Contract sprayers and farm co-operatives treat small, wet or steep plots where a tractor can't go and a knapsack sprayer is slow and unhealthy. They need an agricultural spraying quadcopter drone that one operator can bring in a pickup, fill at the field's edge and fly again after a quick battery change. It works in its own mist of pesticide and liquid fertiliser, lands on rough ground and is rinsed by hand each evening.

Operators already own the flight batteries, and the craft must use them. The maker is a small machining and assembly shop. It can pay for a few small tools per product, and one fitter builds each craft with hand tools.

| Need | Target or limit |
|---|---|
| Liquid carried | 10 litres (10 kg) |
| Flight battery, existing | 12 cells, 44.4 V, 16 Ah, 4.3 kg; leads end in 8 mm contacts, plus a bare pin, minus a sleeved socket |
| Flight with full load | at least 8 min on 80 % of the battery |
| Spray rate | at least 3 L/min |
| Swath, 1.5 m above the crop | at least 3 m |
| Size in flight, over the propellers | at most 2.0 × 2.0 m |
| Size packed for the road, without tools | at most 0.85 × 0.85 × 0.9 m |
| Mass without battery and liquid | at most 15 kg |
| Spray outlets above the ground when landed | at least 100 mm |
| Battery change | under 1 min, no tools |
| Surroundings | 0 to 40 °C, spray mist, dust, hand rinsing |
| Volume | 200 a year |
| Parts and labour, without battery | at most US$3,500 |
| Tooling, total | at most US$40,000 |

## Design

**What the rotors must lift**

I budget 11.8 kg for the empty craft. The detailed pieces may add up to 13.3 kg, so I size with that: 13.3 + 4.3 + 10 = 27.6 kg, or 271 N. Hover takes 68 N a rotor, and I design every arm for 95 N.

The propellers are 762 mm across. If 95 N takes the motor's rated 1,600 W, hover takes 4 × 1,600 × (68/95)^1.5 = 3.88 kW. With 0.09 kW for pump and electronics, 80 % of the 710 Wh pack lasts 8.6 minutes. Propellers of 600 mm would need about 27 % more power and last under 7 minutes. Propellers of 950 mm would still fit in 2 m, but torque grows with diameter, to about 4.2 N m, and the motors would be heavier. With the motors 700 mm from the centre, neighbouring discs clear each other by 228 mm.

**Arms that lift pushes shut**

At 1.75 m across, the craft has to fold. Arms that fold upward would hang the lift on their latches: 95 N × 459 mm = 43.6 N m about the pivot, or 765 N at a latch 57 mm below it. Arms that fold sideways would leave that whole moment to the pivot's own bushes.

I fold them downward. In flight the sleeve's upper land presses on the hinge block, at least 43 mm above the pivot, with about 1.0 kN, and the latch carries only the arm's weight on the ground. The fold stops at 85°. The hinge is rolled 3° about the tube, so that the pods swing past the skids.

The price is length. The arms reach about 70 mm below the skids, so the craft must be lifted for the full fold and then stands on rubber feet at the pods' ends.

**A body from flat stock**

A moulded shell would be smooth and closed, but its large tool would have to be paid off over 200 craft a year. The cost aim decides for two 2.5 mm phenolic laminate plates, 52 mm apart, with twenty 2 mm walls. All are milled from sheet, and a changed hole costs nothing. Tabs place most of the walls, and sealant closes their seams.

The hinge blocks are 6061 aluminium, each with six M4 screws above and six below. The arm's moment at the screws' middle, 95 N × 515 mm = 49 N m, becomes 0.9 kN in each plate, or 150 N a screw.

The arm tubes are phenolic too, 38 mm with a 1.5 mm wall. At the sleeve's mouth 95 N × 398 mm bends them with 25 MPa. Whether the wet laminate lasts at that stress must be worked out from its maker's fatigue values. The tubes are also soft: at a modulus of 7 GPa the rotor rises about 10 mm. Aluminium would be ten times stiffer and about 0.4 kg heavier for the four.

**Drives and their cooling**

Each rotor needs 3.4 N m. At 100 rpm/V a motor gives 0.0955 N m/A, so 36 A covers it directly, without a gearbox. The controller allows 60 A, which spins the propeller up faster in gusts.

The controller sits under its motor in a finned aluminium pod. In the body it would send three phase leads through every hinge and warm a closed bay. Here two supply leads and a signal lead pass the hinge, with a turn of slack, and the pod's lid sheds the heat into the downwash.

The stator stands on a turned base with a 6001 bearing for the thrust and a 6901 above it. Blades fold on their hub. They are moulded in glass-filled nylon, and each pulls an estimated 2.4 kN at 4,200 rpm (70 g at 0.18 m), so a milled 7075 eye is moulded into the root. Its hold in the nylon still needs an overspeed test.

**Ten litres under the battery**

The battery is changed after every flight, so it goes on top, under two hook-and-loop straps. The tank goes below, between the legs. There are 151 mm between tray and belly, and a plain box of this plan would hold only about 8 litres up to the breather's end. A tapered sump through the tray adds about 2 litres and drains to one point.

The tank is rotomoulded HDPE, 3 mm thick, since that tool is cheap for its size. Its necks are turned and spin-welded, and two foam pads take up its tolerance in height.

The filler's neck is 45 mm tall. In one of 25 mm, 10 litres would stand about 7 mm below the rim, and a slope of 3 % would spill them. Now they stand 27 mm below it. A slope of 10 % raises the liquid at the rim's far edge, 257 mm from the tank's middle, by 26 mm. The moulding's tolerance can use up the last 1 mm, so the neck must become taller.

**Spray in the downwash**

A 3 m boom would need folds of its own. I hang one nozzle under each rotor instead, with its 110° fan across the line of flight. The tips end 120 mm above the ground.

On the folded arms fixed rods would run into each other under the tank, so each rod turns inward through 90°. A 790 N disc spring and two nylon washers hold it with an estimated 1.5 N m.

A bought 60 W diaphragm pump feeds all four nozzles. At 1.7 bar they pass 4 × 1.2 × √(1.7/3) = 3.6 L/min.

**Landing gear**

Four 22 × 1.5 mm aluminium legs bend outward to skids 668 mm apart. Standing full, a leg carries 68 N at 194 mm: 13 N m, or 28 MPa in the plain tube. A 3 g landing on all four makes that 85 MPa; the yield of 6061-T6 is about 275 MPa. On rough ground one skid may take it all, which doubles the stress, and bolt holes raise it further. Holes and tees must still be worked out, and the legs' wall thickened if need be. Moulded nylon tees join the tubes, so no tube is welded.

**Supply and wiring**

Four motors draw 144 A at rated power and 240 A at peak, through 250 A contacts on a distribution board. Plus is a socket and minus a pin, so the pack can't be connected in reverse. Pump and power module are fused. The motors are not, because a blown fuse would drop the craft. Two satellite receivers stand on masts, away from the currents.

**Assembly and service**

1. The bottom plate takes the blocks, standoffs, leg sockets, board, modules and walls.
2. The landing gear, with tray, pump and tank, comes up from below.
3. Each arm arrives with its drive built. Its leads pass through the block, split grommets close round them, and they plug in under the hatch opening.
4. The top plate closes the body. Latches, rods, masts and hatch follow, and the propellers go on last.

To take an arm off, the fitter opens the hatch, frees the plugs, the block's grommet and the hose, presses the latch and draws one hinge pin.

**Check against the brief**

- Liquid: about 10.3 litres up to the breather's end in nominal sizes. The first moulded tanks must be measured, and the sump deepened if they hold less than 10. Filling on a slope of 10 % waits for the taller neck.
- Battery: voltage and contacts match; the pack's fit under the straps is to be tested.
- Loaded flight: to be tested; 8.6 min calculated. If stronger drives and arms bring the empty craft to 15 kg, hover takes 3.88 × (29.3/27.6)^1.5 + 0.09 = 4.33 kW, and 7.9 min is a miss. The craft must then stay within 14.6 kg or get larger propellers.
- Spray rate and swath: to be tested. At 1.5 m one fan alone spreads 4.3 m on paper.
- Flying size: met, 1.75 m square.
- Packed size: met at the full fold only, about 0.70 × 0.70 × 0.79 m. There only the grip of the rubber feet would keep the standing arms from splaying, so a 2 m hook-and-loop strap goes round the four arm tubes, just above the pods and inside the folded blades. It comes with each craft and stays in the pickup during flight, so the model doesn't show it. Its hold is to be tested on the road. On its skids the arms stop at about 60° and the craft is too wide.
- Mass: to be weighed; 11.8 kg budgeted, and about 13.3 kg estimated piece by piece.
- Outlet height: met, 120 mm.
- Battery change: to be tested.
- Mist, dust and rinsing: gaskets, grommets and sealant serve this; to be tested. How hot motors and controllers run at 40 °C is still to be calculated and measured.
- Volume: the flat, milled and turned pieces need few tools, but the shop's hours for 200 a year are still to be counted.
- Unit cost: not costed. Flat body pieces, bought pump and fittings, and a landing gear without welding serve it.
- Tooling: not costed. It comes to five small injection moulds and the tank's mould.

The weak spots are my own trades. Full thrust is only 1.4 times the loaded weight. Sprayers usually keep at least 1.7, so this need is missed. Stronger drives and arms may cost mass and flight time, so they must be sized anew for a craft at its 15 kg limit, 29.3 kg or 287 N loaded: 1.7 × 287 / 4 = 122 N a rotor. The arms are soft, and their sway must be tested with the flight control. In 303 stainless the hinge pins would work close to their yield on paper, so they are of 17-4PH, hardened to H900. They still need a load test.

One failed motor brings the craft down. The flight controller then stops the other rotors, and a programmed fence holds the craft over the plot, at no more than 6 m/s. From 10 m above the ground, the greatest height I allow, it falls for 1.4 s. With 1 s until the rotors are stopped it flies on for 6 × 2.4 = 14 m, so people stay about twice as far outside the fence, 30 m. Stop and fence are still to be tested.

The model that follows doesn't have the stronger drives and arms or the taller neck yet. Field trials and release wait for them, and release also for both cost sums.

design.py (build123d, millimetres) builds the pieces and their assembly, and ends with product, the parts list, where each made piece names the folder of its shop programs. Its other words: bodies: what moves as one, the first standing still; joins: how the copies of a body hold; joints: a tree, each at 0 in the pose drawn; stops: copies that meet at the end of a range; springs: their two ends; cables: drawn only; order: each copy with the way it comes from, and how far; show: about six seconds of the product at work; carries: the load of its use; yearly: how many are made in a year; spec: the ratings, loads, sizes and flows of such a product; drives: what moves each axis; tools: tool points with their payload; balances: it walks, flies, swims or balances. Part 1 of 4:

FILE: design.py
"""Crop-spraying quadcopter, 10 litres: plate body, four folding arms, a nozzle under each rotor."""

import math
from functools import cache

from build123d import *


# Threads and fits
PITCH = {3: 0.5, 4: 0.7, 5: 0.8}
CLEAR = {3: 3.4, 4: 4.5, 5: 5.5}
LEAD_IN = 0.5
RUNNING = 0.04
BOND = 0.06
PRESS, SOFT_PRESS, GROMMET_PRESS = 0.02, 0.06, 0.4
G_QUARTER, G_QUARTER_PITCH = 13.16, 1.337  # ISO 228 G1/4

# Layout: arm 1 far right, 2 far left, 3 near left, 4 near right
ARM_ANGLES = (45, 135, 225, 315)
PROP_ANGLES = (-43.5, 61, -37.5, 43.5)
HANDS = (1, -1, 1, -1)  # 1 turns anticlockwise from above
MOTOR_R = 700
ARM_Z = 480
JOINT_R = 234

# Body
PLATE_T = 2.5
BELLY_Z = 442.5
BODY_GAP = 52
FLOOR_Z = BELLY_Z + PLATE_T
ROOF_Z = FLOOR_Z + BODY_GAP
DECK_Z = ROOF_Z + PLATE_T
WAIST, WAIST_HALF = 151, 28
FLANK_ANGLE, FLANK_L = 21, 100
DECK_CORNER = 8
WALL_T, WALL_INSET = 2, 10
MID_WALL_L, MID_TABS = 51.8, (-15, 15)
FLANK_WALL_L, FLANK_WALL_MID, FLANK_TABS = 104, 52.3, (-14, 33)
CORNER_WALL_X, CORNER_WALL_L, CORNER_GROOVE = -19, 19.5, 2  # from each flank wall's end into the hinge block
TAB_L, TAB_SLOT, TAB_PLAY, TAB_ROOT = 9, 10.5, 0.2, 1.1
HATCH_D, HATCH_T, HATCH_SCREW = 200, 2, 65
HATCH_SEAL_T, HATCH_LIFT, HATCH_SPACER_D = 3, 2, 8
HATCH_Z = DECK_Z + HATCH_LIFT
DRAIN_HOLE, BAY_DRAIN_R, BLOCK_DRAIN_X = 3, 122, -66
OPENING, OPENING_FLAT = 90, 32
EDGE_POST = 132
POST_D, POST_THREAD = 8, 10
STRAP_X, STRAP_Y, STRAP_W, STRAP_T, STRAP_L = 40, 61, 32, 1.5, 600
SOCKET_X, SOCKET_Y, SOCKET_D, SOCKET_H = 14, -114, 14, 18
SOCKET_THREAD, CONTACT_D, CONTACT_BARREL, CONTACT_STEM, CONTACT_H = 10, 8, 10, 6, 13
LEAD_SLOT_X, LEAD_SLOT_Y, LEAD_SLOT, GROMMET_WALL = 135, 50, (24, 10), 1.5
LAMP_X, LAMP_HOLE_X, SERVICE_X, SERVICE_D = -3, -9, 19, 8
AERIAL_AT, AERIAL_D, AERIAL_OUT, AERIAL_L = -18, 6.35, 44, 240  # 1/4-36 SMA bulkhead

# Hinge: x from the joint face, z from the tube's axis
BLOCK_L, BLOCK_W, BLOCK_HEAD = 82, 45, 14
BLOCK_TOP, BLOCK_BOTTOM = ROOF_Z - ARM_Z, FLOOR_Z - ARM_Z
BLOCK_MIDDLE = (BLOCK_TOP + BLOCK_BOTTOM) / 2
BLOCK_SCREW_X, BLOCK_SCREW_Y, BLOCK_THREAD = (-74, -49, -24), 18, 11
BLOCK_POCKET, BLOCK_WALL, BLOCK_WINDOW, BLOCK_RECESS, BLOCK_RECESS_X, BLOCK_WEB = (72, 27), 6, (42, 16), (56, 23), -51, 1.5
BLOCK_BORE, BLOCK_BORE_Z = 24, -2
PIVOT_X, PIVOT_Z, PIVOT_D, LUG_R, LUG_W, LUG_PLAY = 7, -28, 6, 7, 20, 0.2
BUSH_D, BUSH_L, BUSH_FLANGE, BUSH_FLANGE_T, FORK_PLAY = 8, 8, 12, 1, 0.1  # ISO 3547 flanged bush
FOLD, HINGE_ROLL = 85, 3  # the stop keeps the stowed nozzles off the legs, the roll keeps the pods off the skids
CATCH_X, LATCH_X, LATCH_Z, PIN_D, EAR_R, CATCH_GAP = -7, 20, 29, 5, 6, 30
SLEEVE_L, SLEEVE_R, SLEEVE_W, SLEEVE_TOP, SLEEVE_FLAT, SLEEVE_FLANGE = 68, 22, 45, 23, 26, 14
SLEEVE_SEAT, SLEEVE_BORE, SLEEVE_KEY_X, KEY_FLAT = 10, 28, 38, 7
LAND_Z = 15  # the open arm stops on the sleeve's face above this height, far from the pivot
HEEL_L, HEEL_Z, KEEL_NOTCH_X, KEEL_NOTCH_L, KEEL_NOTCH_Z = 7, -41, 31, 18, -23
SLIT, SLIT_SAW, SLIT_X, SLIT_Z, PINCH_X, PINCH_Z = 1.5, 56, 51, -44, (46, 60), -28
LATCH_W, LATCH_EARS, LATCH_PLAY = 14, 24, 0.3
ARCH_X, ARCH_R, HOOK_DROP, HOOK_PLAY = -17, 20, 4.5, 0.2
PAD_FROM, PAD_TO, PAD_W, PAD_Z, PAD_T = 28, 44, 30, 7, 4
LATCH_SEAT = SLEEVE_TOP - LATCH_Z
LATCH_OPEN = round(math.degrees(math.atan2(PAD_Z, PAD_TO) + math.asin(-LATCH_SEAT / math.hypot(PAD_Z, PAD_TO))), 1)
SPRING_X, SPRING_D, SPRING_WIRE, SPRING_COILS, SPRING_L, SPRING_FREE, SPRING_SEAT = 16, 8, 1, 6, 15, 18, 2  # 13 N shut and 33 N open
SPRING_POCKET = 8.5
GRIP_X, GRIP_T, GRIP_SLIT, POWER_LANE, SIGNAL_LANE, POWER_D, SIGNAL_D = 45, 4, 0.3, (3.5, -2), (0, 4), 4, 3
LOOP_R, LOOP_LEAD = 20, 11  # the leads' turn of slack in the block's pocket

# Pod: x from the rotor's axis, z from the tube's axis
TUBE_D, TUBE_WALL = 38, 1.5
TUBE_SEAT = TUBE_D + 0.15  # the tube is bought to size; the clamps close the play
CLAMP_FROM, CLAMP_TO, TUBE_END = -122, -48, -52
TUBE_L = MOTOR_R + TUBE_END - JOINT_R - SLEEVE_SEAT
CLAMP_R, CLAMP_TOP, CLAMP_BOTTOM, WING_Y, WING_Z = 22, 22.3, -21.6, 31, 8
FIN_ROOT, FIN_PITCH, FIN_GAP, FIN_FROM, FINS, SHORT_FINS, FIN_RINGS = 20.6, 5.5, 3, -119, 13, 5, 3
FIN_SAW, FIN_ARC, SHORT_FIN_ANGLE = 50, 32, 40
FIN_REACH = FIN_ROOT + FIN_SAW / 2
CLAMP_SCREW_X, CLAMP_SCREW_Y, CLAMP_SCREW_Z, CLAMP_SPOT, CLAMP_SLIT_TO, POD_KEY_X = (-114, -102), 27, 4, 6.5, -94, -83
POD_R, POD_TOP, POD_BOTTOM = 46, 9, -22
CAVITY_R, CAVITY_TOP, POD_WAY_Z = 43.5, 6, -6.5
WELL_D, WELL_Z, WELL_BOSSES = 25, 1.5, ((38, 5), (28, 0.3))  # a closed well for the shaft's end
VISOR_R, VISOR_W, VISOR_SLOPE_R, VISOR_BOTTOM = 64, 56, 51, -13
BUMPER_D, BUMPER_H, BUMPER_STEM, BUMPER_DEPTH, BUMPER_Z = 8, 4, 3.5, 6, -6.3  # the foot of the folded arm
LENS_W, LENS_T, LENS_FROM, LENS_TO = 44, 4, 48, 63.5
LENS_TOP = VISOR_BOTTOM + LENS_T
STRIP_L, STRIP_T, LAMP_LEAD_D, LAMP_LEAD_HOLE, LAMP_LEAD_Y, LAMP_LEAD_Z = 30, 2, 1.6, 3, -12, LENS_TOP - 1.5
LID_T, LID_SCREW_R, LID_SCREW_ANGLES, LID_REAR_SCREW, LID_BOSS_R, LID_THREAD = 3, 41, (-90, -30, 30, 90), (-42.5, 25), 5, 8
LID_GASKET_T, LID_PAD_D, LID_PAD_H = 1, 5.6, 0.8
ESC_PLAY, BOARD_T, GAP_PAD_T, ESC_SPACER_D, ESC_LIFT = 1.5, 1.6, 1, 6, 0.8
ESC_SCREW_PLACES = ((11.5, 36), (-28.5, 23))  # and their mirror images
PHASE_PLUG, PHASE_PLUG_X, PHASE_PITCH = (20, 8.5, 19), 32, 6.3

# Motor, 83 x 18 with 36 slots and 42 poles
MOTOR_SCREW_R, PHASE_X, PHASE_D, PHASE_LEAD_D, PHASE_WAY, PHASE_WAY_X = 23, -32.5, 4.5, 3.5, 22, -31.5
BASE_Z, BASE_T, SPIGOT_D, SHOULDER_D, POST_TOP = 7, 2, 36, 54, 39.5
RECESS_Z = BASE_Z - 0.3  # the base seats on its flange; its spigot only centres it, and stands clear of the pod's floor
STATOR_D, STATOR_BORE, STATOR_Z, STATOR_H, SLOTS, COIL_END, COIL_R = 83, 40, 18, 18, 36, 3, 33
BELL_D, RING_BORE, RING_Z, RING_H, POLES, AIR_GAP = 91, 88, 14, 26, 42, 0.4
BELL_CEILING, BELL_TOP, BELL_BOSS_D, BELL_BOSS_TOP = 41.5, 44, 40, 48
VENT_R, VENT_D, VENTS = 31, 16, 8
CAP_D, CAP_T, CAP_H, CAP_EDGE = 92, 1.2, 4.2, 1.5
SHAFT_D, SHAFT_HEAD_D, SHAFT_HEAD_H, SPACER_D = 12, 16, 5, 15.6
LOWER_BEARING, UPPER_BEARING = (28, 8, 17.1), (24, 6, 15.8)  # 6001 and 6901: outside, width, inner ring
UPPER_BEARING_Z, POST_BORE, POST_LIP_D, POST_LIP_T = 33, 25, 19, 1.5
BEARING_FIT = 0.025  # N7: the lower ring stays tight to 95 C; the bearings have C3 play
PRELOAD_SPRING = (23.5, 18.5, 1)  # under the upper ring, which slides in its seat: outside, bore, height as fitted
CREEP_CORD, CREEP_GROOVE, CREEP_Z = 1.5, (26.4, 2), 35  # an O-ring keeps that ring from turning: cord, groove's diameter and width
SHAFT_END, SHAFT_THREAD, END_WASHER_T = BASE_Z + 0.3, 12, 2

# Propeller
PROP_D, BLADE_PIVOT = 762, 35
HUB_Z = BELL_BOSS_TOP + CAP_T
HUB_T, HUB_W, HUB_SCREW_R, HUB_EAR_R = 7, 20, 15, 6
BAR_T, BAR_W, BAR_EYE, BAR_WINDOW, BAR_RIM = 3, 15, 18, (14, 8), (15, 10.5, 1.5)
ROOT_T, ROOT_R, ROOT_BORE, ROOT_SPEAR, SHIM_T, SHIM_D = 7, 12, 8, 42, 0.5, 18
SPEAR_FLAT, SPEAR_TIP_Z, MARK_X, MARK_D, MARK_DEPTH = 24, (-2, 2.5), 20, 6, 0.3
# A blade pulls 2.4 kN at 4200 rpm. A metal eye takes that from the bush, and its tang hands it to the nylon through three keys
EYE_D, TANG_T, TANG_R, TANG_L, TANG_TIP = 16, 3, 10, 35, 5
TANG_KEY_W, TANG_KEYS, TANG_PIN_X, TANG_PIN_D, TANG_REST_D = 4, ((12.5, 11), (19.5, 9), (26.5, 6)), 31.8, 2, 3
BLADE_Z = HUB_Z + HUB_T + SHIM_T + ROOT_T / 2
DISC_T, DISC_H = 0.4, 0.6  # DIN 2093 C16, 0.9 high when free: a pair presses each root with 140 N
BAR_Z = BLADE_Z + ROOT_T / 2 + SHIM_T + 2 * DISC_H
CAMBER, NOSE_LAND, TAIL_LAND, TIP_R = 0.025, 1.2, 0.8, 9
BLADE_FOLD, BLADE_PARK = (-90, 115), 88
# radius, leading edge, trailing edge, thickness, blade angle
BLADE_ROWS = [(40, 8, -7, 4.4, 0), (48, 17, -12, 4.4, 3), (58, 23, -20, 4.4, 7), (72, 26, -32, 4.4, 11), (90, 27, -41, 4.4, 14), (114, 27, -42, 4.4, 16), (145, 26, -40, 4.2, 14),
              (185, 24, -36, 4, 11), (225, 22, -32, 3.6, 9), (265, 20, -28, 3.2, 8), (305, 17, -23, 2.8, 7), (345, 14, -19, 2.4, 6), (385, 11, -14, 2, 5)]

# Nozzle rod
FORK_L, FORK_W, FORK_GAP, FORK_DROP, FORK_SCREW_X = 22, 22.4, 12.4, 24, 6
ROD_FOLD, THRUST_D, THRUST_L, FRICTION_T = 90, 15, 6, 1.2
ROD_DISC_T, ROD_DISC_H = 0.7, 0.85  # 1.25 high when free: 790 N, which holds the rod with 1.5 N m
FORK_Z = POD_BOTTOM - LID_T
ROD_PIVOT_Z = FORK_Z - FORK_DROP
TONGUE_R, TONGUE_T, KNUCKLE_D, KNUCKLE_NECK, KNUCKLE_L, KNUCKLE_SEAT, KNUCKLE_KEY = 9, 10, 25, 14, 42, 19, 33
ROD_D, ROD_WALL, ROD_L = 20, 1.5, 197
ROD_INLET, INLET_D, INLET_ANGLE = 68, 8, 55  # where the hose tail goes in, slanting down
TAIL_D, UNION_OUT, UNION_Z, UNION_L, UNION_LEAN = 6, 45, -16, 38, 10
NOZZLE_SOCKET, VALVE_DROP, NOZZLE_CAP_DROP, NOZZLE_CAP_H = 20, 33, 52, 38
BARB_L, COLLAR_SCREW, COLLAR_EARS, COLLAR_SLIT = 14, (-14.5, 14.5), 10, 1.5
VALVE_ANGLES = (-60, 55, -105, 85)
FAN_ANGLE = 90  # every fan lies across the line of flight

# Landing gear and cradle
LEG_D, LEG_WALL, SKID_WALL, CROSS_WALL = 22, 1.5, 1, 1
LEG_R, LEG_BEND, LEG_BEND_R = JOINT_R + (BLOCK_SCREW_X[1] + BLOCK_SCREW_X[2]) / 2, 56, 100
LEG_XY = LEG_R / math.sqrt(2)
FOOT_T, FOOT_L, FOOT_D, FOOT_H, FOOT_BOLT = 4, 36, 28, 36, 22
LEG_TOP = BELLY_Z - FOOT_T
SKID_X, SKID_L = 334, 560
TEE_D, TEE_RUN, TEE_BRANCH, TEE_SEAT, TEE_BOLT, TEE_PLAY, TEE_LEDGE = 28, 40, 36, 13.5, 25, 0.2, 1.2
SKID_Z = TEE_D / 2
LEG_SLANT = (SKID_X - LEG_XY) / math.sin(math.radians(LEG_BEND))
LEG_TANGENT = LEG_BEND_R * math.tan(math.radians(LEG_BEND / 2))
LEG_UPPER = LEG_TOP - SKID_Z - LEG_SLANT * math.cos(math.radians(LEG_BEND)) - LEG_TANGENT
LEG_LOWER = LEG_SLANT - LEG_TANGENT - TEE_SEAT
CROSS_D, CROSS_Z, CRADLE_RUN = 16, 281, 30
CROSS_L = 2 * (LEG_XY - TEE_SEAT)
TRAY_Z, TRAY_EAR, TRAY_BOLT_X = CROSS_Z + CROSS_D / 2, (200, 296), (-70, 0, 70)
CRUSH_D, RIVET_D, RIVET_GRIP = 6, 4, 4.7

# Tank: z from the tray's top
TRAY_T, TRAY_PLAY = 2, 4.5  # room for a tank that shrinks 2 % less than planned
TANK_Z = TRAY_Z + TRAY_T
TANK_W, TANK_L, TANK_H, TANK_CORNER, TANK_EDGE, TANK_BLEND, TANK_WALL = 254, 260, 143, 20, 10, 1, 3
SUMP_W, SUMP_L, SUMP_KEY, SUMP_DEPTH, SUMP_TIP = 212, 218, 20, 80, 64
OUTLET_D, OUTLET_H, OUTLET_BORE = 40, 22, 28
SPOUT_W, SPOUT_Y, SPOUT_FROM, SPOUT_TO = 72, -232, 68, 106
NECK_D, NECK_H, NECK_BORE, NECK_PITCH, NECK_LEDGE, NECK_LAND = 56, 45, 44, 3, 3, 1  # tall enough to fill 10 litres on a slope of 10 %
FILLER_D, FILLER_H, FILLER_ROOF = 66, 24, 3
FLUTES, FLUTE_D, FLUTE_DEPTH, FLUTE_L = 12, 9, 1.8, 17  # a grip for wet hands
BREATHER_D, BREATHER_L, BREATHER_FLANGE = 12, 14, (20, 3)
DRAIN_D, DRAIN_H, DRAIN_FLOOR, STRAINER_D, STRAINER_L, STRAINER_THREAD = 48, 34, 16, 22, 32, 7
GASKET_T, GASKET_SQUEEZE = 2, 0.3
CUSHION, CUSHION_X = (20, 140, 12), 95

# Pump and plumbing
PUMP_Y, PUMP_Z, PUMP_D = -170, 214, 62
PUMP_FROM, PUMP_JOINT, PUMP_HEAD_TO, PUMP_TO, PORT_X, PORT_OUT = -92, 17, 84, 110, 72, 38
PUMP_FOOT_X, PUMP_FOOT_Z, PUMP_FOOT_T = (-72, -2), 36, 8
PUMP_CAP_L, PUMP_FLANGE_L, PUMP_SADDLE_Y = 24, 14, -10
PUMP_LUG_R, PUMP_LUG_L, PUMP_LUG_ANGLES = 33.5, 9, (45, 135)
BRACKET_T, BRACKET_R, BRACKET_X, BRACKET_Y, BRACKET_LIP, BRACKET_BOTTOM = 2, 2, (-88, 16), -128, -150, 166
HOSE_D, SUCTION_D, FITTING_D, COLLET_H = 8, 12, 17, 4
METER_L = 58
SPLIT_Z, SPLIT_PITCH, SPLIT_H = 332, 19, 50
MAIN_TEE_X, MAIN_TEE_ARM, TEE_TIE_X, LINE_TIE_X, LINE_OFF = 68, 22, 84, 107, 20
TIE_W, TIE_T, HOSE_ANGLE = 3.5, 1, 45
HOSE_SIDES = (-1, 1, 1, -1)  # at the inner tie; at the outer one every hose lies on the arm's left
TIE_R = ((352, 552), (352, 552), (375, 560), (322, 556))

# Masts
MAST_D, MAST_L, MAST_SEAT = 5, 186, 14
PUCK_LEAD_D, MAST_TIE_Z, MAST_TIE_WAY = 3.5, 592, (3, -4)
MAST_FOOT_T, MAST_LOBE, MAST_BASE_D, MAST_BASE_H, MAST_SCREW_Z = 4, 10, 18, 38, 20
SEAT_D, SEAT_T, SEAT_STEM, SEAT_H = 36, 2, 10, 14
PUCK_D, PUCK_H = 82, 20

# Electronics on the bottom plate
VOLTS, MOTOR_AMPS, PEAK_AMPS = 44.4, 36, 60
PDB_SIZE, PDB_CORNER, PDB_Y, PDB_LIFT = (112, 90), 4, -82, 8
PDB_HOLES = [(side * x, y) for x, y in ((38, -34), (50, 32)) for side in (1, -1)]
PDB_Z = FLOOR_Z + PDB_LIFT
PDB_BATTERY_PADS = [(side * SOCKET_X, SOCKET_Y - PDB_Y) for side in (-1, 1)]  # plus, minus
ARM_PLUG, ARM_PLUG_PITCH, SMALL_PLUG, SMALL_PLUG_PITCH = (21, 10.5, 26), 11, (10.2, 5.2, 17), 5  # XT90 and XT30, mated
ARM_PIN_HOLE, SMALL_PIN_HOLE, CONTACT_HOLE = 4.2, 1.8, CONTACT_STEM + 0.2
PDB_ARM_SOCKETS = [(20, 14, 0), (-20, 14, 0), (-44, 8, 90), (44, 8, 270)]  # x, y and turn; all lie under the hatch
PDB_SMALL_SOCKETS = [(-24, 39, 0), (24, 39, 180)]  # power module, pump
CONTROLLER, CONTROLLER_AT, DAMPER_T = (72, 48, 20), (0, 10), 3
POWER_MODULE, POWER_MODULE_AT = (34, 54, 15), (-92, 10)
RADIO, RADIO_AT = (42, 56, 16), (94, 10)
SPRAY_MODULE, SPRAY_MODULE_AT = (46, 30, 14), (0, 96)

UP = (Align.CENTER, Align.CENTER, Align.MIN)
DOWN = (Align.CENTER, Align.CENTER, Align.MAX)
BOTH = (1, -1)


def polar(radius, angle):
    return radius * math.cos(math.radians(angle)), radius * math.sin(math.radians(angle))


def facing(at, way):
    """A place whose z points that way."""
    return Plane(at, z_dir=way).location


def outline(plane, *corners):
    with BuildSketch(plane) as sketch:
        Polygon(*corners, align=None)
    return sketch.sketch


def half_section(*corners):
    """Corners as (radius, height)."""
    return outline(Plane.XZ, *corners)


def tapped_hole(size, depth):
    """A blind thread, with the tap drill three pitches deeper."""
    Cylinder(size / 2, depth, align=DOWN, mode=Mode.SUBTRACT)
    Cylinder((size - PITCH[size]) / 2, depth + 3 * PITCH[size], align=DOWN, mode=Mode.SUBTRACT)


def ring(outside, bore, height):
    with BuildPart() as part:
        Cylinder(outside / 2, height, align=UP)
        Hole(bore / 2)
    return part.part


# Body

FLANK_WAY = Vector(*polar(1, -FLANK_ANGLE))
FLANK_OUT = Vector(*polar(1, -90 - FLANK_ANGLE))
FLANK_START = Vector(WAIST_HALF - WALL_INSET * math.tan(math.radians(FLANK_ANGLE / 2)), WALL_INSET - WAIST)
QUARTERS = [Rot(0, 0, angle) for angle in (0, 90, 180, 270)]
HINGE_SCREWS = [(Rot(0, 0, angle) * Pos(JOINT_R + x, side * BLOCK_SCREW_Y)).position for angle in ARM_ANGLES for x in BLOCK_SCREW_X for side in BOTH]
EDGE_POSTS = [polar(EDGE_POST, angle) for angle in (0, 90, 180, 270)]
HATCH_POSTS = [(x * HATCH_SCREW, y * HATCH_SCREW) for x in BOTH for y in BOTH]
PDB_SCREWS = [(x, PDB_Y + y) for x, y in PDB_HOLES]
DRAINS = [polar(BAY_DRAIN_R, angle) for angle in (0, 90, 180, 270)] + [polar(JOINT_R + BLOCK_DRAIN_X, angle) for angle in ARM_ANGLES]


def mid_wall_plane(quarter):
    """Sides count from the near one, anticlockwise; z points outward."""
    return QUARTERS[quarter] * Plane((0, WALL_INSET - WAIST, FLOOR_Z + BODY_GAP / 2), x_dir=(1, 0, 0), z_dir=(0, -1, 0)).location


def flank_wall_plane(quarter, side):
    mirrored = lambda v: Vector(side * v.X, v.Y, v.Z)
    middle = FLANK_START + FLANK_WAY * FLANK_WALL_MID + Vector(0, 0, FLOOR_Z + BODY_GAP / 2)
    return QUARTERS[quarter] * Plane(mirrored(middle), x_dir=mirrored(FLANK_WAY), z_dir=mirrored(FLANK_OUT)).location


def deck_sketch():
    """The waisted outline of both plates, with the slots for the walls' tabs."""
    corner = Vector(WAIST_HALF, -WAIST) + FLANK_WAY * FLANK_L
    side = [(-corner.X, corner.Y), (-WAIST_HALF, -WAIST), (WAIST_HALF, -WAIST), (corner.X, corner.Y)]
    tabs = [Pos(x, WALL_INSET - WAIST) for x in MID_TABS]
    for along in FLANK_TABS:
        at = FLANK_START + FLANK_WAY * (FLANK_WALL_MID + along)
        tabs += [Pos(s * at.X, at.Y) * Rot(0, 0, -s * FLANK_ANGLE) for s in BOTH]
    with BuildSketch() as deck:
        Polygon(*[(quarter * Pos(*point)).position for quarter in QUARTERS for point in side], align=None)
        fillet(deck.vertices(), DECK_CORNER)
        with Locations(*[quarter * tab for quarter in QUARTERS for tab in tabs]):
            SlotCenterToCenter(TAB_SLOT, WALL_T + TAB_PLAY, mode=Mode.SUBTRACT)
        with Locations(*HINGE_SCREWS, *EDGE_POSTS, *HATCH_POSTS):
            Circle(CLEAR[4] / 2, mode=Mode.SUBTRACT)
    return deck.sketch


def make_top_plate():
    with BuildPart() as plate:
        extrude(deck_sketch(), PLATE_T)
        with BuildSketch() as opening:
            Polygon(*[(quarter * Pos(OPENING, y)).position for quarter in QUARTERS for y in (-OPENING_FLAT, OPENING_FLAT)], align=None)
            fillet(opening.vertices(), DECK_CORNER)
        extrude(amount=PLATE_T, mode=Mode.SUBTRACT)
        with Locations((SOCKET_X, SOCKET_Y), (-SOCKET_X, SOCKET_Y)):
            Hole((SOCKET_D + TAB_PLAY) / 2)
    return plate.part


def make_bottom_plate():
    with BuildPart() as plate:
        extrude(deck_sketch(), PLATE_T)
        with BuildSketch():
            with GridLocations(2 * LEAD_SLOT_X, 2 * LEAD_SLOT_Y, 2, 2):
                SlotOverall(*LEAD_SLOT, rotation=90)
        extrude(amount=PLATE_T, mode=Mode.SUBTRACT)
        with Locations(*PDB_SCREWS):
            Hole(CLEAR[3] / 2)
        with Locations(*DRAINS):
            Hole(DRAIN_HOLE / 2)
    return plate.part


def make_slot_grommet():
    """z = 0 is the plate's underside."""
    grown = lambda by: [size + 2 * by for size in LEAD_SLOT]
    with BuildPart() as grommet:
        with BuildSketch(Plane.XY.offset(-GROMMET_WALL), Plane.XY.offset(PLATE_T)):
            SlotOverall(*grown(GROMMET_WALL), rotation=90)
            SlotOverall(*grown(-GROMMET_WALL), rotation=90, mode=Mode.SUBTRACT)
        extrude(amount=GROMMET_WALL)
        with BuildSketch():
            SlotOverall(*LEAD_SLOT, rotation=90)
            SlotOverall(*grown(-GROMMET_WALL), rotation=90, mode=Mode.SUBTRACT)
        extrude(amount=PLATE_T)
    return grommet.part


def make_hatch():
    with BuildPart() as hatch:
        with BuildSketch():
            Circle(HATCH_D / 2)
            with GridLocations(2 * STRAP_X, 2 * STRAP_Y, 2, 2):
                SlotCenterToCenter(STRAP_W, STRAP_T + 2.5, rotation=90, mode=Mode.SUBTRACT)
        extrude(amount=HATCH_T)
        with Locations(*HATCH_POSTS):
            Hole(CLEAR[4] / 2)
    return hatch.part


def make_hatch_seal():
    """A whole disc of closed-cell foam under the straps, so that what runs through their slots stays outside."""
    with BuildPart() as seal:
        Cylinder(HATCH_D / 2, HATCH_SEAL_T, align=UP)
        with Locations(*HATCH_POSTS):
            Hole((HATCH_SPACER_D + 1) / 2)
    return seal.part


def wall(length, tabs=(), holes=()):
    with BuildPart() as part:
        with BuildSketch() as blank:
            Rectangle(length, BODY_GAP)
            for x in tabs:
                with Locations((x, 0)):
                    Rectangle(TAB_L, BODY_GAP + 2 * PLATE_T)
            if tabs:
                fillet([v for v in blank.vertices() if abs(v.X) < length / 2 - 0.01 and abs(v.Y) < BODY_GAP / 2 + 0.01], TAB_ROOT)
            for x, diameter in holes:
                with Locations((x, 0)):
                    Circle(diameter / 2, mode=Mode.SUBTRACT)
        extrude(amount=WALL_T / 2, both=True)
    return part.part


def make_corner_wall():
    return wall(CORNER_WALL_L)


def make_mid_wall():
    return wall(MID_WALL_L, MID_TABS)


def make_front_wall():
    return wall(MID_WALL_L, MID_TABS, [(LAMP_HOLE_X, 6), (SERVICE_X, SERVICE_D + TAB_PLAY)])


def make_flank_wall():
    return wall(FLANK_WALL_L, FLANK_TABS)


def make_aerial_wall():
    return wall(FLANK_WALL_L, FLANK_TABS, [(AERIAL_AT, 6.5)])


def make_standoff():
    with BuildPart() as post:
        Cylinder(POST_D / 2, BODY_GAP, align=UP)
        chamfer(post.edges().filter_by(GeomType.CIRCLE), LEAD_IN)
        with Locations(Pos(0, 0, BODY_GAP), Rot(180, 0, 0)):
            tapped_hole(4, POST_THREAD)
    return post.part


# Hinge


def hinge_head():
    """The block's outer end: ears for the catch pin, the fork, and a chin that the sleeve's heel stops on."""
    top = BLOCK_TOP + PLATE_T
    chin = Vector(PIVOT_X, PIVOT_Z) + polar(LUG_R, -FOLD)
    with BuildPart() as head:
        with BuildSketch(Plane.XZ):
            Polygon((-BLOCK_HEAD, chin.Y - (chin.X + BLOCK_HEAD) / math.tan(math.radians(FOLD))), chin, (PIVOT_X, PIVOT_Z + LUG_R), (0, PIVOT_Z + LUG_R), (0, top), (CATCH_X + EAR_R, top),
                    (CATCH_X + EAR_R, LATCH_Z), (CATCH_X - EAR_R, LATCH_Z), (CATCH_X - EAR_R, top), (-BLOCK_HEAD, top), align=None)
            with Locations((PIVOT_X, PIVOT_Z)):
                Circle(LUG_R)
                Circle(PIVOT_D / 2, mode=Mode.SUBTRACT)
            with Locations((CATCH_X, LATCH_Z)):
                Circle(EAR_R)
                Circle((PIN_D - PRESS) / 2, mode=Mode.SUBTRACT)
        extrude(amount=BLOCK_W / 2, both=True)
        with Locations((CATCH_X, 0, top)):
            Box(BLOCK_HEAD, CATCH_GAP, 20, align=UP, mode=Mode.SUBTRACT)
        with Locations((0, 0, PIVOT_Z)):
            Box(20, LUG_W + 2 * BUSH_FLANGE_T + FORK_PLAY, 20, align=(Align.MIN, Align.CENTER, Align.CENTER), mode=Mode.SUBTRACT)
    return head.part


@cache
def make_left_hinge_block():
    """Its head is rolled about the tube's axis, so that the arm swings to the left, past the skid's end, as it folds."""
    with BuildPart() as block:
        with BuildSketch(Plane.XZ):
            Polygon((-BLOCK_L, BLOCK_BOTTOM), (-BLOCK_HEAD, BLOCK_BOTTOM), (-BLOCK_HEAD, BLOCK_TOP), (-BLOCK_L, BLOCK_TOP), align=None)
        extrude(amount=BLOCK_W / 2, both=True)
        for side in BOTH:  # the recesses are blind: the wet pocket is walled off from the electronics
            with BuildSketch(Plane.XZ.offset(side * BLOCK_W / 2)):
                with Locations(*[((a + b) / 2, BLOCK_MIDDLE) for a, b in zip(BLOCK_SCREW_X, BLOCK_SCREW_X[1:])]):
                    SlotOverall(*BLOCK_WINDOW, rotation=90)
                with Locations((BLOCK_RECESS_X, BLOCK_MIDDLE)):
                    RectangleRounded(*BLOCK_RECESS, 5.5)
            extrude(amount=side * (BLOCK_POCKET[1] / 2 + BLOCK_WEB - BLOCK_W / 2), mode=Mode.SUBTRACT)
            with Locations((CORNER_WALL_X, side * BLOCK_W / 2, BLOCK_MIDDLE)):
                Box(WALL_T + TAB_PLAY, 2 * CORNER_GROOVE, BODY_GAP, mode=Mode.SUBTRACT)
        add(hinge_head(), rotation=(HINGE_ROLL, 0, 0))
        with BuildSketch():
            with Locations((-BLOCK_WALL - BLOCK_POCKET[0] / 2, 0)):
                RectangleRounded(*BLOCK_POCKET, 7)
        extrude(amount=BODY_GAP, both=True, mode=Mode.SUBTRACT)
        with Locations(facing((0, 0, BLOCK_BORE_Z), (1, 0, 0))):
            Hole(BLOCK_BORE / 2)
        with Locations(*[facing((x, side * BLOCK_SCREW_Y, z), (0, 0, way)) for x in BLOCK_SCREW_X for side in BOTH for z, way in ((BLOCK_TOP, 1), (BLOCK_BOTTOM, -1))]):
            tapped_hole(4, BLOCK_THREAD)
    return block.part


def make_right_hinge_block():
    return mirror(make_left_hinge_block(), Plane.XZ)


def tangent_point(radius, point, side):
    """Where a line from the point touches a circle about the origin."""
    return polar(radius, math.degrees(math.atan2(point[1], point[0]) + side * math.acos(radius / math.hypot(*point))))


def key_ridge(radius, height):
    """A flat along +x on a barrel, thick enough for a key screw's thread."""
    x, y = tangent_point(radius, (height, KEY_FLAT / 2), 1)
    return outline(Plane.XY, (x, -y), (height, -KEY_FLAT / 2), (height, KEY_FLAT / 2), (x, y))


def make_hinge_sleeve():
    lug_r = LUG_R - LUG_PLAY
    keel = PIVOT_Z - lug_r
    flange_bottom = PIVOT_Z + LUG_R + 0.5
    shoulder = tangent_point(SLEEVE_R, (SLEEVE_FLAT / 2, SLEEVE_TOP), -1)
    with BuildPart() as sleeve:
        with BuildSketch(Plane.YZ.offset(SLEEVE_FLANGE)) as barrel:
            Circle(SLEEVE_R)
            with PolarLocations(0, 2):
                add(key_ridge(SLEEVE_R, SLEEVE_W / 2))
            Polygon(shoulder, (SLEEVE_FLAT / 2, SLEEVE_TOP), (-SLEEVE_FLAT / 2, SLEEVE_TOP), (-shoulder[0], shoulder[1]), align=None)
            Rectangle(LUG_W, -keel, align=(Align.CENTER, Align.MAX))
            fillet([v for v in barrel.vertices() if abs(abs(v.X) - LUG_W / 2) < 0.01 and keel + 1 < v.Y < 0], 6.5)
        extrude(amount=SLEEVE_L - SLEEVE_FLANGE)
        with BuildSketch(Plane.YZ):
            with Locations((0, (SLEEVE_TOP + flange_bottom) / 2)):
                RectangleRounded(SLEEVE_W, SLEEVE_TOP - flange_bottom, 4)
        extrude(amount=SLEEVE_FLANGE)
        with Locations((0, 0, LAND_Z)):  # under the land the face stands back, level with the lug
            Box(LUG_PLAY, SLEEVE_W, LAND_Z - flange_bottom, align=(Align.MIN, Align.CENTER, Align.MAX), mode=Mode.SUBTRACT)
        with BuildSketch(Plane.XZ):  # lug, and the heel that stops the fold under the block
            heel = PIVOT_X + PIVOT_Z - BLOCK_BOTTOM
            Polygon((PIVOT_X - lug_r, flange_bottom), (PIVOT_X - lug_r, PIVOT_Z), (PIVOT_X, keel), (heel, keel), (heel, HEEL_Z), (heel + HEEL_L, HEEL_Z), (heel + HEEL_L, flange_bottom), align=None)
            with Locations((PIVOT_X, PIVOT_Z)):
                Circle(lug_r)
        extrude(amount=LUG_W / 2, both=True)
        with BuildSketch(Plane.XZ):
            with Locations((LATCH_X, LATCH_Z)):
                Circle(EAR_R)
                Rectangle(2 * EAR_R, LATCH_Z - SLEEVE_TOP, align=(Align.CENTER, Align.MAX))
        extrude(amount=LATCH_EARS / 2, both=True)
        with Locations((LATCH_X, 0, SLEEVE_TOP)):
            Box(20, LATCH_W + LATCH_PLAY, 20, align=UP, mode=Mode.SUBTRACT)
        revolve(outline(Plane.XY, (0, 0), (0, SLEEVE_BORE / 2), (SLEEVE_SEAT, SLEEVE_BORE / 2), (SLEEVE_SEAT, TUBE_SEAT / 2), (SLEEVE_L - LEAD_IN, TUBE_SEAT / 2), (SLEEVE_L, TUBE_SEAT / 2 + LEAD_IN), (SLEEVE_L, 0)), Axis.X, mode=Mode.SUBTRACT)
        with BuildSketch(Plane.XZ):  # the keel is cut away between heel and pinch screws
            with Locations((KEEL_NOTCH_X, KEEL_NOTCH_Z)):
                RectangleRounded(KEEL_NOTCH_L, -keel, 5.5, align=(Align.CENTER, Align.MAX))
        extrude(amount=SLEEVE_W / 2, both=True, mode=Mode.SUBTRACT)
        with BuildSketch(Plane.XZ):  # the slitting saw's path
            with Locations((SLIT_X + SLEEVE_L / 2, SLIT_Z)):
                SlotCenterToCenter(SLEEVE_L, SLIT_SAW)
        extrude(amount=SLIT / 2, both=True, mode=Mode.SUBTRACT)
        for x, z, diameter in ((PIVOT_X, PIVOT_Z, BUSH_D), (LATCH_X, LATCH_Z, PIN_D - PRESS), (SLEEVE_KEY_X, 0, 3), *[(x, PINCH_Z, 4) for x in PINCH_X]):
            with Locations(facing((x, 0, z), (0, 1, 0))):
                Hole(diameter / 2)
        with Locations(*[facing((x, 0, PINCH_Z), (0, 1, 0)) for x in PINCH_X]):
            Cylinder(CLEAR[4] / 2, LUG_W / 2, align=UP, mode=Mode.SUBTRACT)
        with Locations((LATCH_X + SPRING_X, 0, SLEEVE_TOP)):
            Hole(SPRING_POCKET / 2, SPRING_SEAT)
    return sleeve.part


def make_latch():
    """The hook bears on the catch pin in line with its own pivot, so the arm's weight can't open it."""
    grip = CATCH_X - LATCH_X - PIN_D / 2 - HOOK_PLAY
    boss = -LATCH_SEAT - 0.5
    top = PAD_Z + PAD_T
    with BuildPart() as latch:
        with BuildSketch(Plane.XZ) as side:
            with Locations((ARCH_X, 0)):
                Circle(ARCH_R)
                Rectangle(2 * ARCH_R, ARCH_R, align=(Align.CENTER, Align.MAX), mode=Mode.SUBTRACT)
            Polygon((ARCH_X - ARCH_R, 0), (grip - 1, -HOOK_DROP), (grip, -HOOK_DROP), (grip, 0), align=None)
            Polygon((-8, LATCH_SEAT), (-3, LATCH_SEAT), (0, -boss), (3, -boss + 1), (11, 4), (22, 4), (PAD_FROM, PAD_Z), (PAD_TO, PAD_Z), (PAD_TO, top), (-8, top), align=None)
            with Locations((ARCH_X - 1.5, 0)):
                SlotOverall(2 * (ARCH_X - 1.5 - grip) + 2, 2 * (ARCH_X - 1.5 - grip), rotation=90, mode=Mode.SUBTRACT)
            fillet([v for v in side.vertices() if abs(v.Y - top) < 0.01 and v.X < 5], 3.5)
            fillet(side.vertices().sort_by_distance((11, 4, 0))[0], 3.5)
            Circle((PIN_D + 0.05) / 2, mode=Mode.SUBTRACT)
        extrude(amount=LATCH_W / 2, both=True)
        with Locations(((PAD_FROM + PAD_TO) / 2, 0, PAD_Z)):
            Box(PAD_TO - PAD_FROM, PAD_W, PAD_T, align=UP)
        with Locations((SPRING_X, 0, LATCH_SEAT - SPRING_SEAT + SPRING_L)):
            Cylinder(SPRING_POCKET / 2, SPRING_L, align=DOWN, mode=Mode.SUBTRACT)
    return latch.part


def make_hinge_pin():
    """z = 0 under the head; M5 behind a shoulder that leaves the fork 0.2 of play."""
    shank, shoulder = (PIVOT_D - RUNNING) / 2, -BLOCK_W - 0.2
    with BuildPart() as pin:
        revolve(half_section((0, shoulder - 9), (2, shoulder - 9), (2.5, shoulder - 8.5), (2.5, shoulder - 1.5), (1.9, shoulder - 1.5), (1.9, shoulder), (shank - 0.2, shoulder), (shank, shoulder + 0.2),
                             (shank, 0), (5, 0), (5, 3 - LEAD_IN), (5 - LEAD_IN, 3), (0, 3)), Axis.Z)
        with Locations((0, 0, 3)):
            Box(12, 1.5, 1.5, align=DOWN, mode=Mode.SUBTRACT)
    return pin.part


def make_hinge_bush():
    with BuildPart() as bush:
        Cylinder(BUSH_FLANGE / 2, BUSH_FLANGE_T, align=UP)
        Cylinder(BUSH_D / 2, BUSH_L - BUSH_FLANGE_T, align=DOWN)
        Hole(PIVOT_D / 2)
    return bush.part


def make_latch_spring():
    return ring(SPRING_D, SPRING_D - 2 * SPRING_WIRE, SPRING_L)


TUBE_KEYS = (SLEEVE_KEY_X - SLEEVE_SEAT, TUBE_L + POD_KEY_X - TUBE_END)
KEY_HOLE, BOLT_HOLE = 3.2, 4.2
POD_KEY_WAYS = [Vector(0, *polar(1, angle)) for angle in (90 - HINGE_ROLL, HINGE_ROLL - 90)]


def make_arm_tube():
    """Its holes level the pod against the hinge's roll. Turned over, it serves the other hand."""
    with BuildPart() as tube:
        with BuildSketch(Plane.YZ):
            Circle(TUBE_D / 2)
            Circle(TUBE_D / 2 - TUBE_WALL, mode=Mode.SUBTRACT)
        extrude(amount=TUBE_L)
        with Locations(facing((TUBE_KEYS[0], 0, 0), (0, 1, 0))):
            Hole(KEY_HOLE / 2)
        with Locations(*[facing((TUBE_KEYS[1], 0, 0), way) for way in POD_KEY_WAYS]):
            Cylinder(BOLT_HOLE / 2, TUBE_D, align=UP, mode=Mode.SUBTRACT)
    return tube.part


def split_grommet(bore, thickness, leads):
    """It goes round leads that already have their plugs, and its bore squeezes the slits shut. leads: x, y, diameter and the slit's way."""
    with BuildPart() as grommet:
        with BuildSketch():
            Circle((bore + GROMMET_PRESS) / 2)
            for x, y, diameter, angle in leads:
                with Locations((x, y)):
                    Circle(diameter / 2, mode=Mode.SUBTRACT)
                    Rectangle(bore, GRIP_SLIT, angle, align=(Align.MIN, Align.CENTER), mode=Mode.SUBTRACT)
        extrude(amount=thickness)
    return grommet.part


ARM_LEADS = [(*POWER_LANE, POWER_D, 0), (-POWER_LANE[0], POWER_LANE[1], POWER_D, 180), (*SIGNAL_LANE, SIGNAL_D, 90)]


def make_cable_grip():
    return split_grommet(TUBE_D - 2 * TUBE_WALL, GRIP_T, ARM_LEADS)


def make_block_grommet():
    """The same one shuts the pod's cable way."""
    return split_grommet(BLOCK_BORE, GRIP_T, ARM_LEADS)


# Pod

LID_BOSSES = [polar(LID_SCREW_R, angle) for angle in LID_SCREW_ANGLES]
LID_SCREWS = LID_BOSSES + [(LID_REAR_SCREW[0], side * LID_REAR_SCREW[1]) for side in BOTH]
MOTOR_SCREWS = [polar(MOTOR_SCREW_R, angle) for angle in (45, 135, 225, 315)]
PHASE_LANES = (-PHASE_PITCH, 0, PHASE_PITCH)
PHASE_HOLES = [(PHASE_X, y) for y in PHASE_LANES]
ESC_SCREWS = [(x, side * y) for x, y in ESC_SCREW_PLACES for side in BOTH]
CLAMP_SCREWS = [(x, side * CLAMP_SCREW_Y) for x in CLAMP_SCREW_X for side in BOTH]
FIN_GROOVES = [FIN_FROM + k * FIN_PITCH for k in range(FINS)]


def pod_plan(hood=False):
    """The round body with the clamp's shoulder behind, and the lamp's hood in front."""
    with BuildSketch() as plan:
        if hood:
            Circle(VISOR_R)
            Rectangle(VISOR_R, VISOR_W, align=(Align.MIN, Align.CENTER), mode=Mode.INTERSECT)
        Circle(POD_R)
        Rectangle(-CLAMP_TO, 2 * WING_Y, align=(Align.MAX, Align.CENTER))
        fillet([v for v in plan.vertices() if abs(math.hypot(v.X, v.Y) - POD_R) < 0.01 and abs(v.Y) > 1], 9)
    return plan.sketch


def cavity_plan(inset=0):
    """The controller's room, between the bosses of the lid's screws."""
    with BuildSketch() as plan:
        Circle(CAVITY_R - inset)
        with Locations(*LID_BOSSES):
            Circle(LID_BOSS_R + inset, mode=Mode.SUBTRACT)
        fillet([v for v in plan.vertices() if abs(v.Y) > 1 and math.hypot(v.X, v.Y) > CAVITY_R - inset - 0.01], 5.5 - inset)
    return plan.sketch


def make_motor_pod():
    """Sealed by the lid's gasket, a grommet in each cable way, the bonded lens, and locker on the screws that go through."""
    shoulder = tangent_point(CLAMP_R, (WING_Y, WING_Z), 1)
    wing = [(shoulder[0], -shoulder[1]), (WING_Y, -WING_Z), (WING_Y, WING_Z), shoulder]
    with BuildPart() as pod:
        with BuildSketch(Plane.YZ.offset(CLAMP_FROM)):
            Circle(CLAMP_R)
            Polygon(*wing, *[(-y, -z) for y, z in wing], align=None)
            add(key_ridge(CLAMP_R, CLAMP_TOP), rotation=90)
            with Locations((0, CLAMP_BOTTOM)):
                Rectangle(2 * WING_Y, WING_Z, align=(Align.CENTER, Align.MAX), mode=Mode.SUBTRACT)
        extrude(amount=CLAMP_TO - CLAMP_FROM)
        for k, x in enumerate(FIN_GROOVES):  # fins on the flanks of a smooth saddle: short beside the clamp screws, whole rings next to the motor
            with BuildSketch(Plane.YZ.offset(x)):
                if k < SHORT_FINS:
                    with Locations(*[polar(FIN_REACH, angle) for angle in (SHORT_FIN_ANGLE, 180 - SHORT_FIN_ANGLE)]):
                        Circle(FIN_SAW / 2)
                elif k < FINS - FIN_RINGS:
                    for flank in (0, 180):
                        SlotArc(Edge.make_three_point_arc(*[polar(FIN_REACH, flank + angle) for angle in (-FIN_ARC, 0, FIN_ARC)]), FIN_SAW)
                else:
                    Circle(POD_R)
                    Circle(FIN_ROOT, mode=Mode.SUBTRACT)
            extrude(amount=FIN_GAP, mode=Mode.SUBTRACT)
        extrude(Plane.XY.offset(VISOR_BOTTOM) * pod_plan(hood=True), POD_TOP - VISOR_BOTTOM)
        extrude(Plane.XY.offset(VISOR_BOTTOM) * pod_plan(), POD_BOTTOM + LID_PAD_H - VISOR_BOTTOM)
        with Locations(*[(x, y, POD_BOTTOM) for x, y in LID_SCREWS]):  # pads that set the gasket's squeeze
            Cylinder(LID_PAD_D / 2, LID_PAD_H, align=UP)
        with BuildPart(mode=Mode.SUBTRACT):  # the hood's slope
            revolve(half_section((VISOR_SLOPE_R, POD_TOP), (VISOR_R + 1, POD_TOP + VISOR_SLOPE_R - VISOR_R - 1), (VISOR_R + 1, POD_TOP)), Axis.Z)
            Box(100, 100, 100, align=(Align.MIN, Align.CENTER, Align.CENTER), mode=Mode.INTERSECT)
        extrude(Plane.XY.offset(POD_BOTTOM) * cavity_plan(), CAVITY_TOP - POD_BOTTOM, mode=Mode.SUBTRACT)
        for diameter, bottom in WELL_BOSSES:
            with Locations((0, 0, bottom)):
                Cylinder(diameter / 2, CAVITY_TOP - bottom, align=UP)
        with BuildSketch(Plane.XY.offset(VISOR_BOTTOM)):
            with Locations((LENS_FROM + 15, 0)):
                RectangleRounded(30, LENS_W, 3.5)
        extrude(amount=LENS_T, mode=Mode.SUBTRACT)
        with Locations(facing((0, LAMP_LEAD_Y, LAMP_LEAD_Z), (1, 0, 0))):
            Cylinder(LAMP_LEAD_HOLE / 2, LENS_FROM, align=UP, mode=Mode.SUBTRACT)
        with Locations(facing((VISOR_R, 0, BUMPER_Z), (1, 0, 0))):
            Cylinder(BUMPER_STEM / 2, BUMPER_DEPTH + 1, align=DOWN, mode=Mode.SUBTRACT)
        revolve(outline(Plane.XY, (CLAMP_FROM, 0), (CLAMP_FROM, TUBE_SEAT / 2 + LEAD_IN), (CLAMP_FROM + LEAD_IN, TUBE_SEAT / 2), (TUBE_END, TUBE_SEAT / 2), (TUBE_END, 0)), Axis.X, mode=Mode.SUBTRACT)
        with Locations(facing((TUBE_END - 1, 0, POD_WAY_Z), (1, 0, 0))):
            Cylinder(BLOCK_BORE / 2, 15, align=UP, mode=Mode.SUBTRACT)
        with Locations((CLAMP_SLIT_TO, 0, 0)):
            Box(40, 80, SLIT, align=(Align.MAX, Align.CENTER, Align.CENTER), mode=Mode.SUBTRACT)
        with Locations(*CLAMP_SCREWS):
            Hole(3 / 2)
            Cylinder(CLEAR[3] / 2, CLAMP_R, align=UP, mode=Mode.SUBTRACT)
            with Locations((0, 0, CLAMP_SCREW_Z)):
                Cylinder(CLAMP_SPOT / 2, CLAMP_R, align=UP, mode=Mode.SUBTRACT)
        with Locations((POD_KEY_X, 0, 0)):
            Cylinder(4 / 2, CLAMP_TOP, align=UP, mode=Mode.SUBTRACT)
        with Locations((0, 0, POD_TOP)):
            CounterBoreHole(WELL_D / 2, SPIGOT_D / 2, POD_TOP - RECESS_Z, POD_TOP - WELL_Z)
        with Locations(*MOTOR_SCREWS):
            Hole(CLEAR[4] / 2)
        with Locations((PHASE_WAY_X, 0, CAVITY_TOP)):
            Cylinder(PHASE_WAY / 2, POD_TOP - CAVITY_TOP, align=UP, mode=Mode.SUBTRACT)
        with Locations(*[facing((x, y, POD_BOTTOM), (0, 0, -1)) for x, y in LID_SCREWS]):
            tapped_hole(3, LID_THREAD)
    return pod.part

def make_pod_lid():
    """Closes the pod, takes the controller's heat and carries the rod. z = 0 is its inner face."""
    with BuildPart() as lid:
        extrude(pod_plan(), -LID_T)
        with Locations(*LID_SCREWS):
            Hole(CLEAR[3] / 2)
        with Locations(*ESC_SCREWS):
            Hole(3 / 2)
        with Locations((FORK_SCREW_X, 0), (-FORK_SCREW_X, 0)):
            CounterSinkHole(CLEAR[4] / 2, 9 / 2, counter_sink_angle=90)
    return lid.part


def make_lid_gasket():
    with BuildPart() as gasket:
        with BuildSketch():
            add(pod_plan())
            add(cavity_plan(), mode=Mode.SUBTRACT)
            with Locations(*LID_SCREWS):
                Circle(LID_PAD_D / 2 + 0.1, mode=Mode.SUBTRACT)
        extrude(amount=LID_GASKET_T)
    return gasket.part


def make_phase_grommet():
    return split_grommet(PHASE_WAY, POD_TOP - CAVITY_TOP, [(x - PHASE_WAY_X, y, PHASE_LEAD_D, 0) for x, y in PHASE_HOLES])


def make_pod_foot():
    """z = 0 lies on the hood."""
    with BuildPart() as foot:
        Cylinder(BUMPER_D / 2, BUMPER_H, align=UP)
        fillet(foot.edges().sort_by(Axis.Z)[-1], 1.5)
        Cylinder((BUMPER_STEM + GROMMET_PRESS) / 2, BUMPER_DEPTH, align=DOWN)
    return foot.part


def make_lamp_lens():
    """Leads the strip's light out under the hood. z = 0 is its underside."""
    with BuildPart() as lens:
        with BuildSketch():
            with Locations((LENS_FROM + 15, 0)):
                RectangleRounded(30 - 0.2, LENS_W - 0.2, 3.5)
            Circle(LENS_TO, mode=Mode.INTERSECT)
        extrude(amount=LENS_T, taper=1)
        with BuildSketch(Plane.XY.offset(LENS_T)):  # the strip's room
            with Locations((LENS_FROM, 0)):
                RectangleRounded(2 * STRIP_T + 0.6, STRIP_L + 2, 0.8)
        extrude(amount=1 - LENS_T, taper=1, mode=Mode.SUBTRACT)
    return lens.part


def make_lamp_strip():
    """Side-emitting LEDs on a strip. z = 0 is stuck to the lens pocket's roof."""
    with BuildPart() as strip:
        Box(STRIP_T / 2, STRIP_L, 2.8, align=(Align.MIN, Align.CENTER, Align.MAX))
        with GridLocations(0, STRIP_L / 3, 1, 3):
            Box(STRIP_T, 3.5, 2.8, align=(Align.MIN, Align.CENTER, Align.MAX))
    return strip.part


def controller_disc(thickness, holes):
    with BuildPart() as disc:
        extrude(cavity_plan(ESC_PLAY), thickness)
        with Locations(*ESC_SCREWS):
            Hole(holes / 2)
    return disc.part


def make_speed_controller():
    return controller_disc(BOARD_T, 3.2)


def make_gap_pad():
    """Squeezed by a fifth when the board lies on its spacers."""
    return controller_disc(GAP_PAD_T, ESC_SPACER_D + 0.2)


# Motor, at its heights on the pod


def make_stator_base():
    """The lower bearing is pressed in from below and takes the thrust; the upper one goes in from above, onto its spring."""
    lower, upper = (LOWER_BEARING[0] - BEARING_FIT) / 2, UPPER_BEARING[0] / 2
    seat, spigot, flange = (STATOR_BORE - BOND) / 2, (SPIGOT_D - RUNNING) / 2, POD_TOP + BASE_T
    lower_top, lip, stack_top = BASE_Z + LOWER_BEARING[1], UPPER_BEARING_Z - PRELOAD_SPRING[2], STATOR_Z + STATOR_H
    with BuildPart() as base:
        revolve(half_section((lower + LEAD_IN, BASE_Z), (spigot - LEAD_IN, BASE_Z), (spigot, BASE_Z + LEAD_IN), (spigot, POD_TOP), (BELL_D / 2, POD_TOP), (BELL_D / 2, flange), (SHOULDER_D / 2, flange),
                             (SHOULDER_D / 2, STATOR_Z), (seat, STATOR_Z), (seat, stack_top - 1), (seat - 1, stack_top), (upper + 3, stack_top), (upper + 3, POST_TOP), (upper + LEAD_IN, POST_TOP),
                             (upper, POST_TOP - LEAD_IN), (upper, lip), (POST_LIP_D / 2, lip), (POST_LIP_D / 2, lip - POST_LIP_T), (POST_BORE / 2, lip - POST_LIP_T), (POST_BORE / 2, lower_top),
                             (lower, lower_top), (lower, BASE_Z + LEAD_IN)), Axis.Z)
        with Locations((0, 0, CREEP_Z)):
            Cylinder(CREEP_GROOVE[0] / 2, CREEP_GROOVE[1], mode=Mode.SUBTRACT)
        with Locations(*MOTOR_SCREWS):
            Hole(4 / 2)
        with Locations(*PHASE_HOLES):
            Hole(PHASE_D / 2)
    return base.part


def stator_teeth():
    with BuildSketch(Plane.XY.offset(STATOR_Z)) as lamination:
        Circle(STATOR_D / 2)
        Circle(STATOR_D / 2 - 1.5, mode=Mode.SUBTRACT)
        with PolarLocations(STATOR_D / 2, SLOTS, 180 / SLOTS):
            Rectangle(5, 1.6, mode=Mode.SUBTRACT)
        with PolarLocations(SHOULDER_D / 2 - 1, SLOTS):
            Rectangle((STATOR_D - SHOULDER_D) / 2, 2.4, align=(Align.MIN, Align.CENTER))
        Circle(SHOULDER_D / 2)
        Circle(STATOR_BORE / 2, mode=Mode.SUBTRACT)
    return lamination.sketch


def make_stator():
    with BuildPart() as stator:
        extrude(stator_teeth(), STATOR_H)
    return stator.part


def make_winding():
    with BuildPart() as winding:
        with Locations((0, 0, STATOR_Z - COIL_END)):
            Cylinder(COIL_R + 2, 1, align=UP)
            Hole(COIL_R - 2)
            with PolarLocations(COIL_R + 1, SLOTS):
                Box(11, 4.6, STATOR_H + 2 * COIL_END, align=UP)
        extrude(stator_teeth(), STATOR_H, mode=Mode.SUBTRACT)
    return winding.part


def make_magnet_ring():
    with BuildPart() as rotor:
        with Locations((0, 0, RING_Z)):
            Cylinder(BELL_D / 2, RING_H, align=UP)
            Hole(RING_BORE / 2)
        with Locations((0, 0, STATOR_Z)):
            with PolarLocations(STATOR_D / 2 + AIR_GAP, POLES):
                Box(2.5, 5, STATOR_H, align=(Align.MIN, Align.CENTER, Align.MIN))
    return rotor.part


HUB_SCREWS = [polar(HUB_SCREW_R, angle) for angle in (0, 90, 180, 270)]
BELL_VENTS = [polar(VENT_R, (k + 0.5) * 360 / VENTS) for k in range(VENTS)]


def make_bell():
    """With its magnet ring bonded on, it is spun and balanced to G 2.5 with paste inside the skirt."""
    spigot, rim, skirt = (RING_BORE - BOND) / 2, RING_Z + RING_H, STATOR_Z + STATOR_H + 0.5
    with BuildPart() as bell:
        revolve(half_section((SHAFT_D / 2, BELL_CEILING), (spigot - 2, BELL_CEILING), (spigot - 2, skirt), (spigot - LEAD_IN, skirt), (spigot, skirt + LEAD_IN), (spigot, rim), (BELL_D / 2, rim),
                             (BELL_D / 2, BELL_TOP - LEAD_IN), (BELL_D / 2 - LEAD_IN, BELL_TOP), (BELL_BOSS_D / 2, BELL_TOP), (BELL_BOSS_D / 2, BELL_BOSS_TOP),
                             (SHAFT_D / 2 + LEAD_IN, BELL_BOSS_TOP), (SHAFT_D / 2, BELL_BOSS_TOP - LEAD_IN)), Axis.Z)
        with Locations(*BELL_VENTS):
            Hole(VENT_D / 2)
        with Locations(*HUB_SCREWS):
            Hole(4 / 2)
    return bell.part


def make_rain_cover():
    outside, hole = CAP_D / 2, SHAFT_HEAD_D / 2 + 0.1
    with BuildPart() as cover:
        revolve(half_section((hole, BELL_BOSS_TOP), (outside - 3, BELL_BOSS_TOP), (outside - 1.5, BELL_BOSS_TOP - 1.5), (outside - 1.5, HUB_Z - CAP_H), (outside, HUB_Z - CAP_H), (outside, HUB_Z - CAP_EDGE),
                             (outside - CAP_EDGE, HUB_Z), (hole, HUB_Z)), Axis.Z)
        with Locations(*HUB_SCREWS):
            Hole(CLEAR[4] / 2)
    return cover.part


def make_rotor_shaft():
    """Its head holds the bell down against the thrust and centres the propeller hub."""
    head, top = (SHAFT_HEAD_D - RUNNING) / 2, BELL_BOSS_TOP + SHAFT_HEAD_H
    with BuildPart() as shaft:
        revolve(half_section((0, SHAFT_END), (SHAFT_D / 2 - LEAD_IN, SHAFT_END), (SHAFT_D / 2, SHAFT_END + LEAD_IN), (SHAFT_D / 2, BELL_BOSS_TOP), (head, BELL_BOSS_TOP), (head, top - LEAD_IN), (head - LEAD_IN, top), (0, top)), Axis.Z)
        with Locations(facing((0, 0, SHAFT_END), (0, 0, -1))):
            tapped_hole(5, SHAFT_THREAD)
    return shaft.part


def make_bearing_spacer():
    return ring(SPACER_D, SHAFT_D + 0.1, UPPER_BEARING_Z - BASE_Z - LOWER_BEARING[1])


def make_bell_spacer():
    return ring(SPACER_D, SHAFT_D + 0.1, BELL_CEILING - UPPER_BEARING_Z - UPPER_BEARING[1])


def make_end_washer():
    return ring(SPACER_D, CLEAR[5], END_WASHER_T)


def bearing_ring(outside, bore, width):
    with BuildPart() as part:
        add(ring(outside, bore, width))
        chamfer(part.edges().filter_by(GeomType.CIRCLE), 0.3)
    return part.part


def make_creep_ring():
    with BuildPart() as seal:
        Torus((UPPER_BEARING[0] + CREEP_CORD) / 2, CREEP_CORD / 2)
    return seal.part


def make_inner_ring(bearing):
    return bearing_ring(bearing[2], SHAFT_D, bearing[1])


def make_outer_ring(bearing):
    return bearing_ring(bearing[0], bearing[2] + 0.4, bearing[1])


# Propeller


def make_prop_hub():
    with BuildPart() as hub:
        with BuildSketch() as plan:
            SlotCenterToCenter(2 * BLADE_PIVOT, HUB_W)
            SlotCenterToCenter(2 * HUB_SCREW_R, 2 * HUB_EAR_R, rotation=90)
            fillet([v for v in plan.vertices() if abs(abs(v.Y) - HUB_W / 2) < 0.01 and abs(v.X) < HUB_SCREW_R], 4.5)
        extrude(amount=HUB_T)
        Hole(SHAFT_HEAD_D / 2)
        with Locations(*HUB_SCREWS):
            Hole(CLEAR[4] / 2)
        with Locations((BLADE_PIVOT, 0), (-BLADE_PIVOT, 0)):
            Hole(5 / 2)
    return hub.part
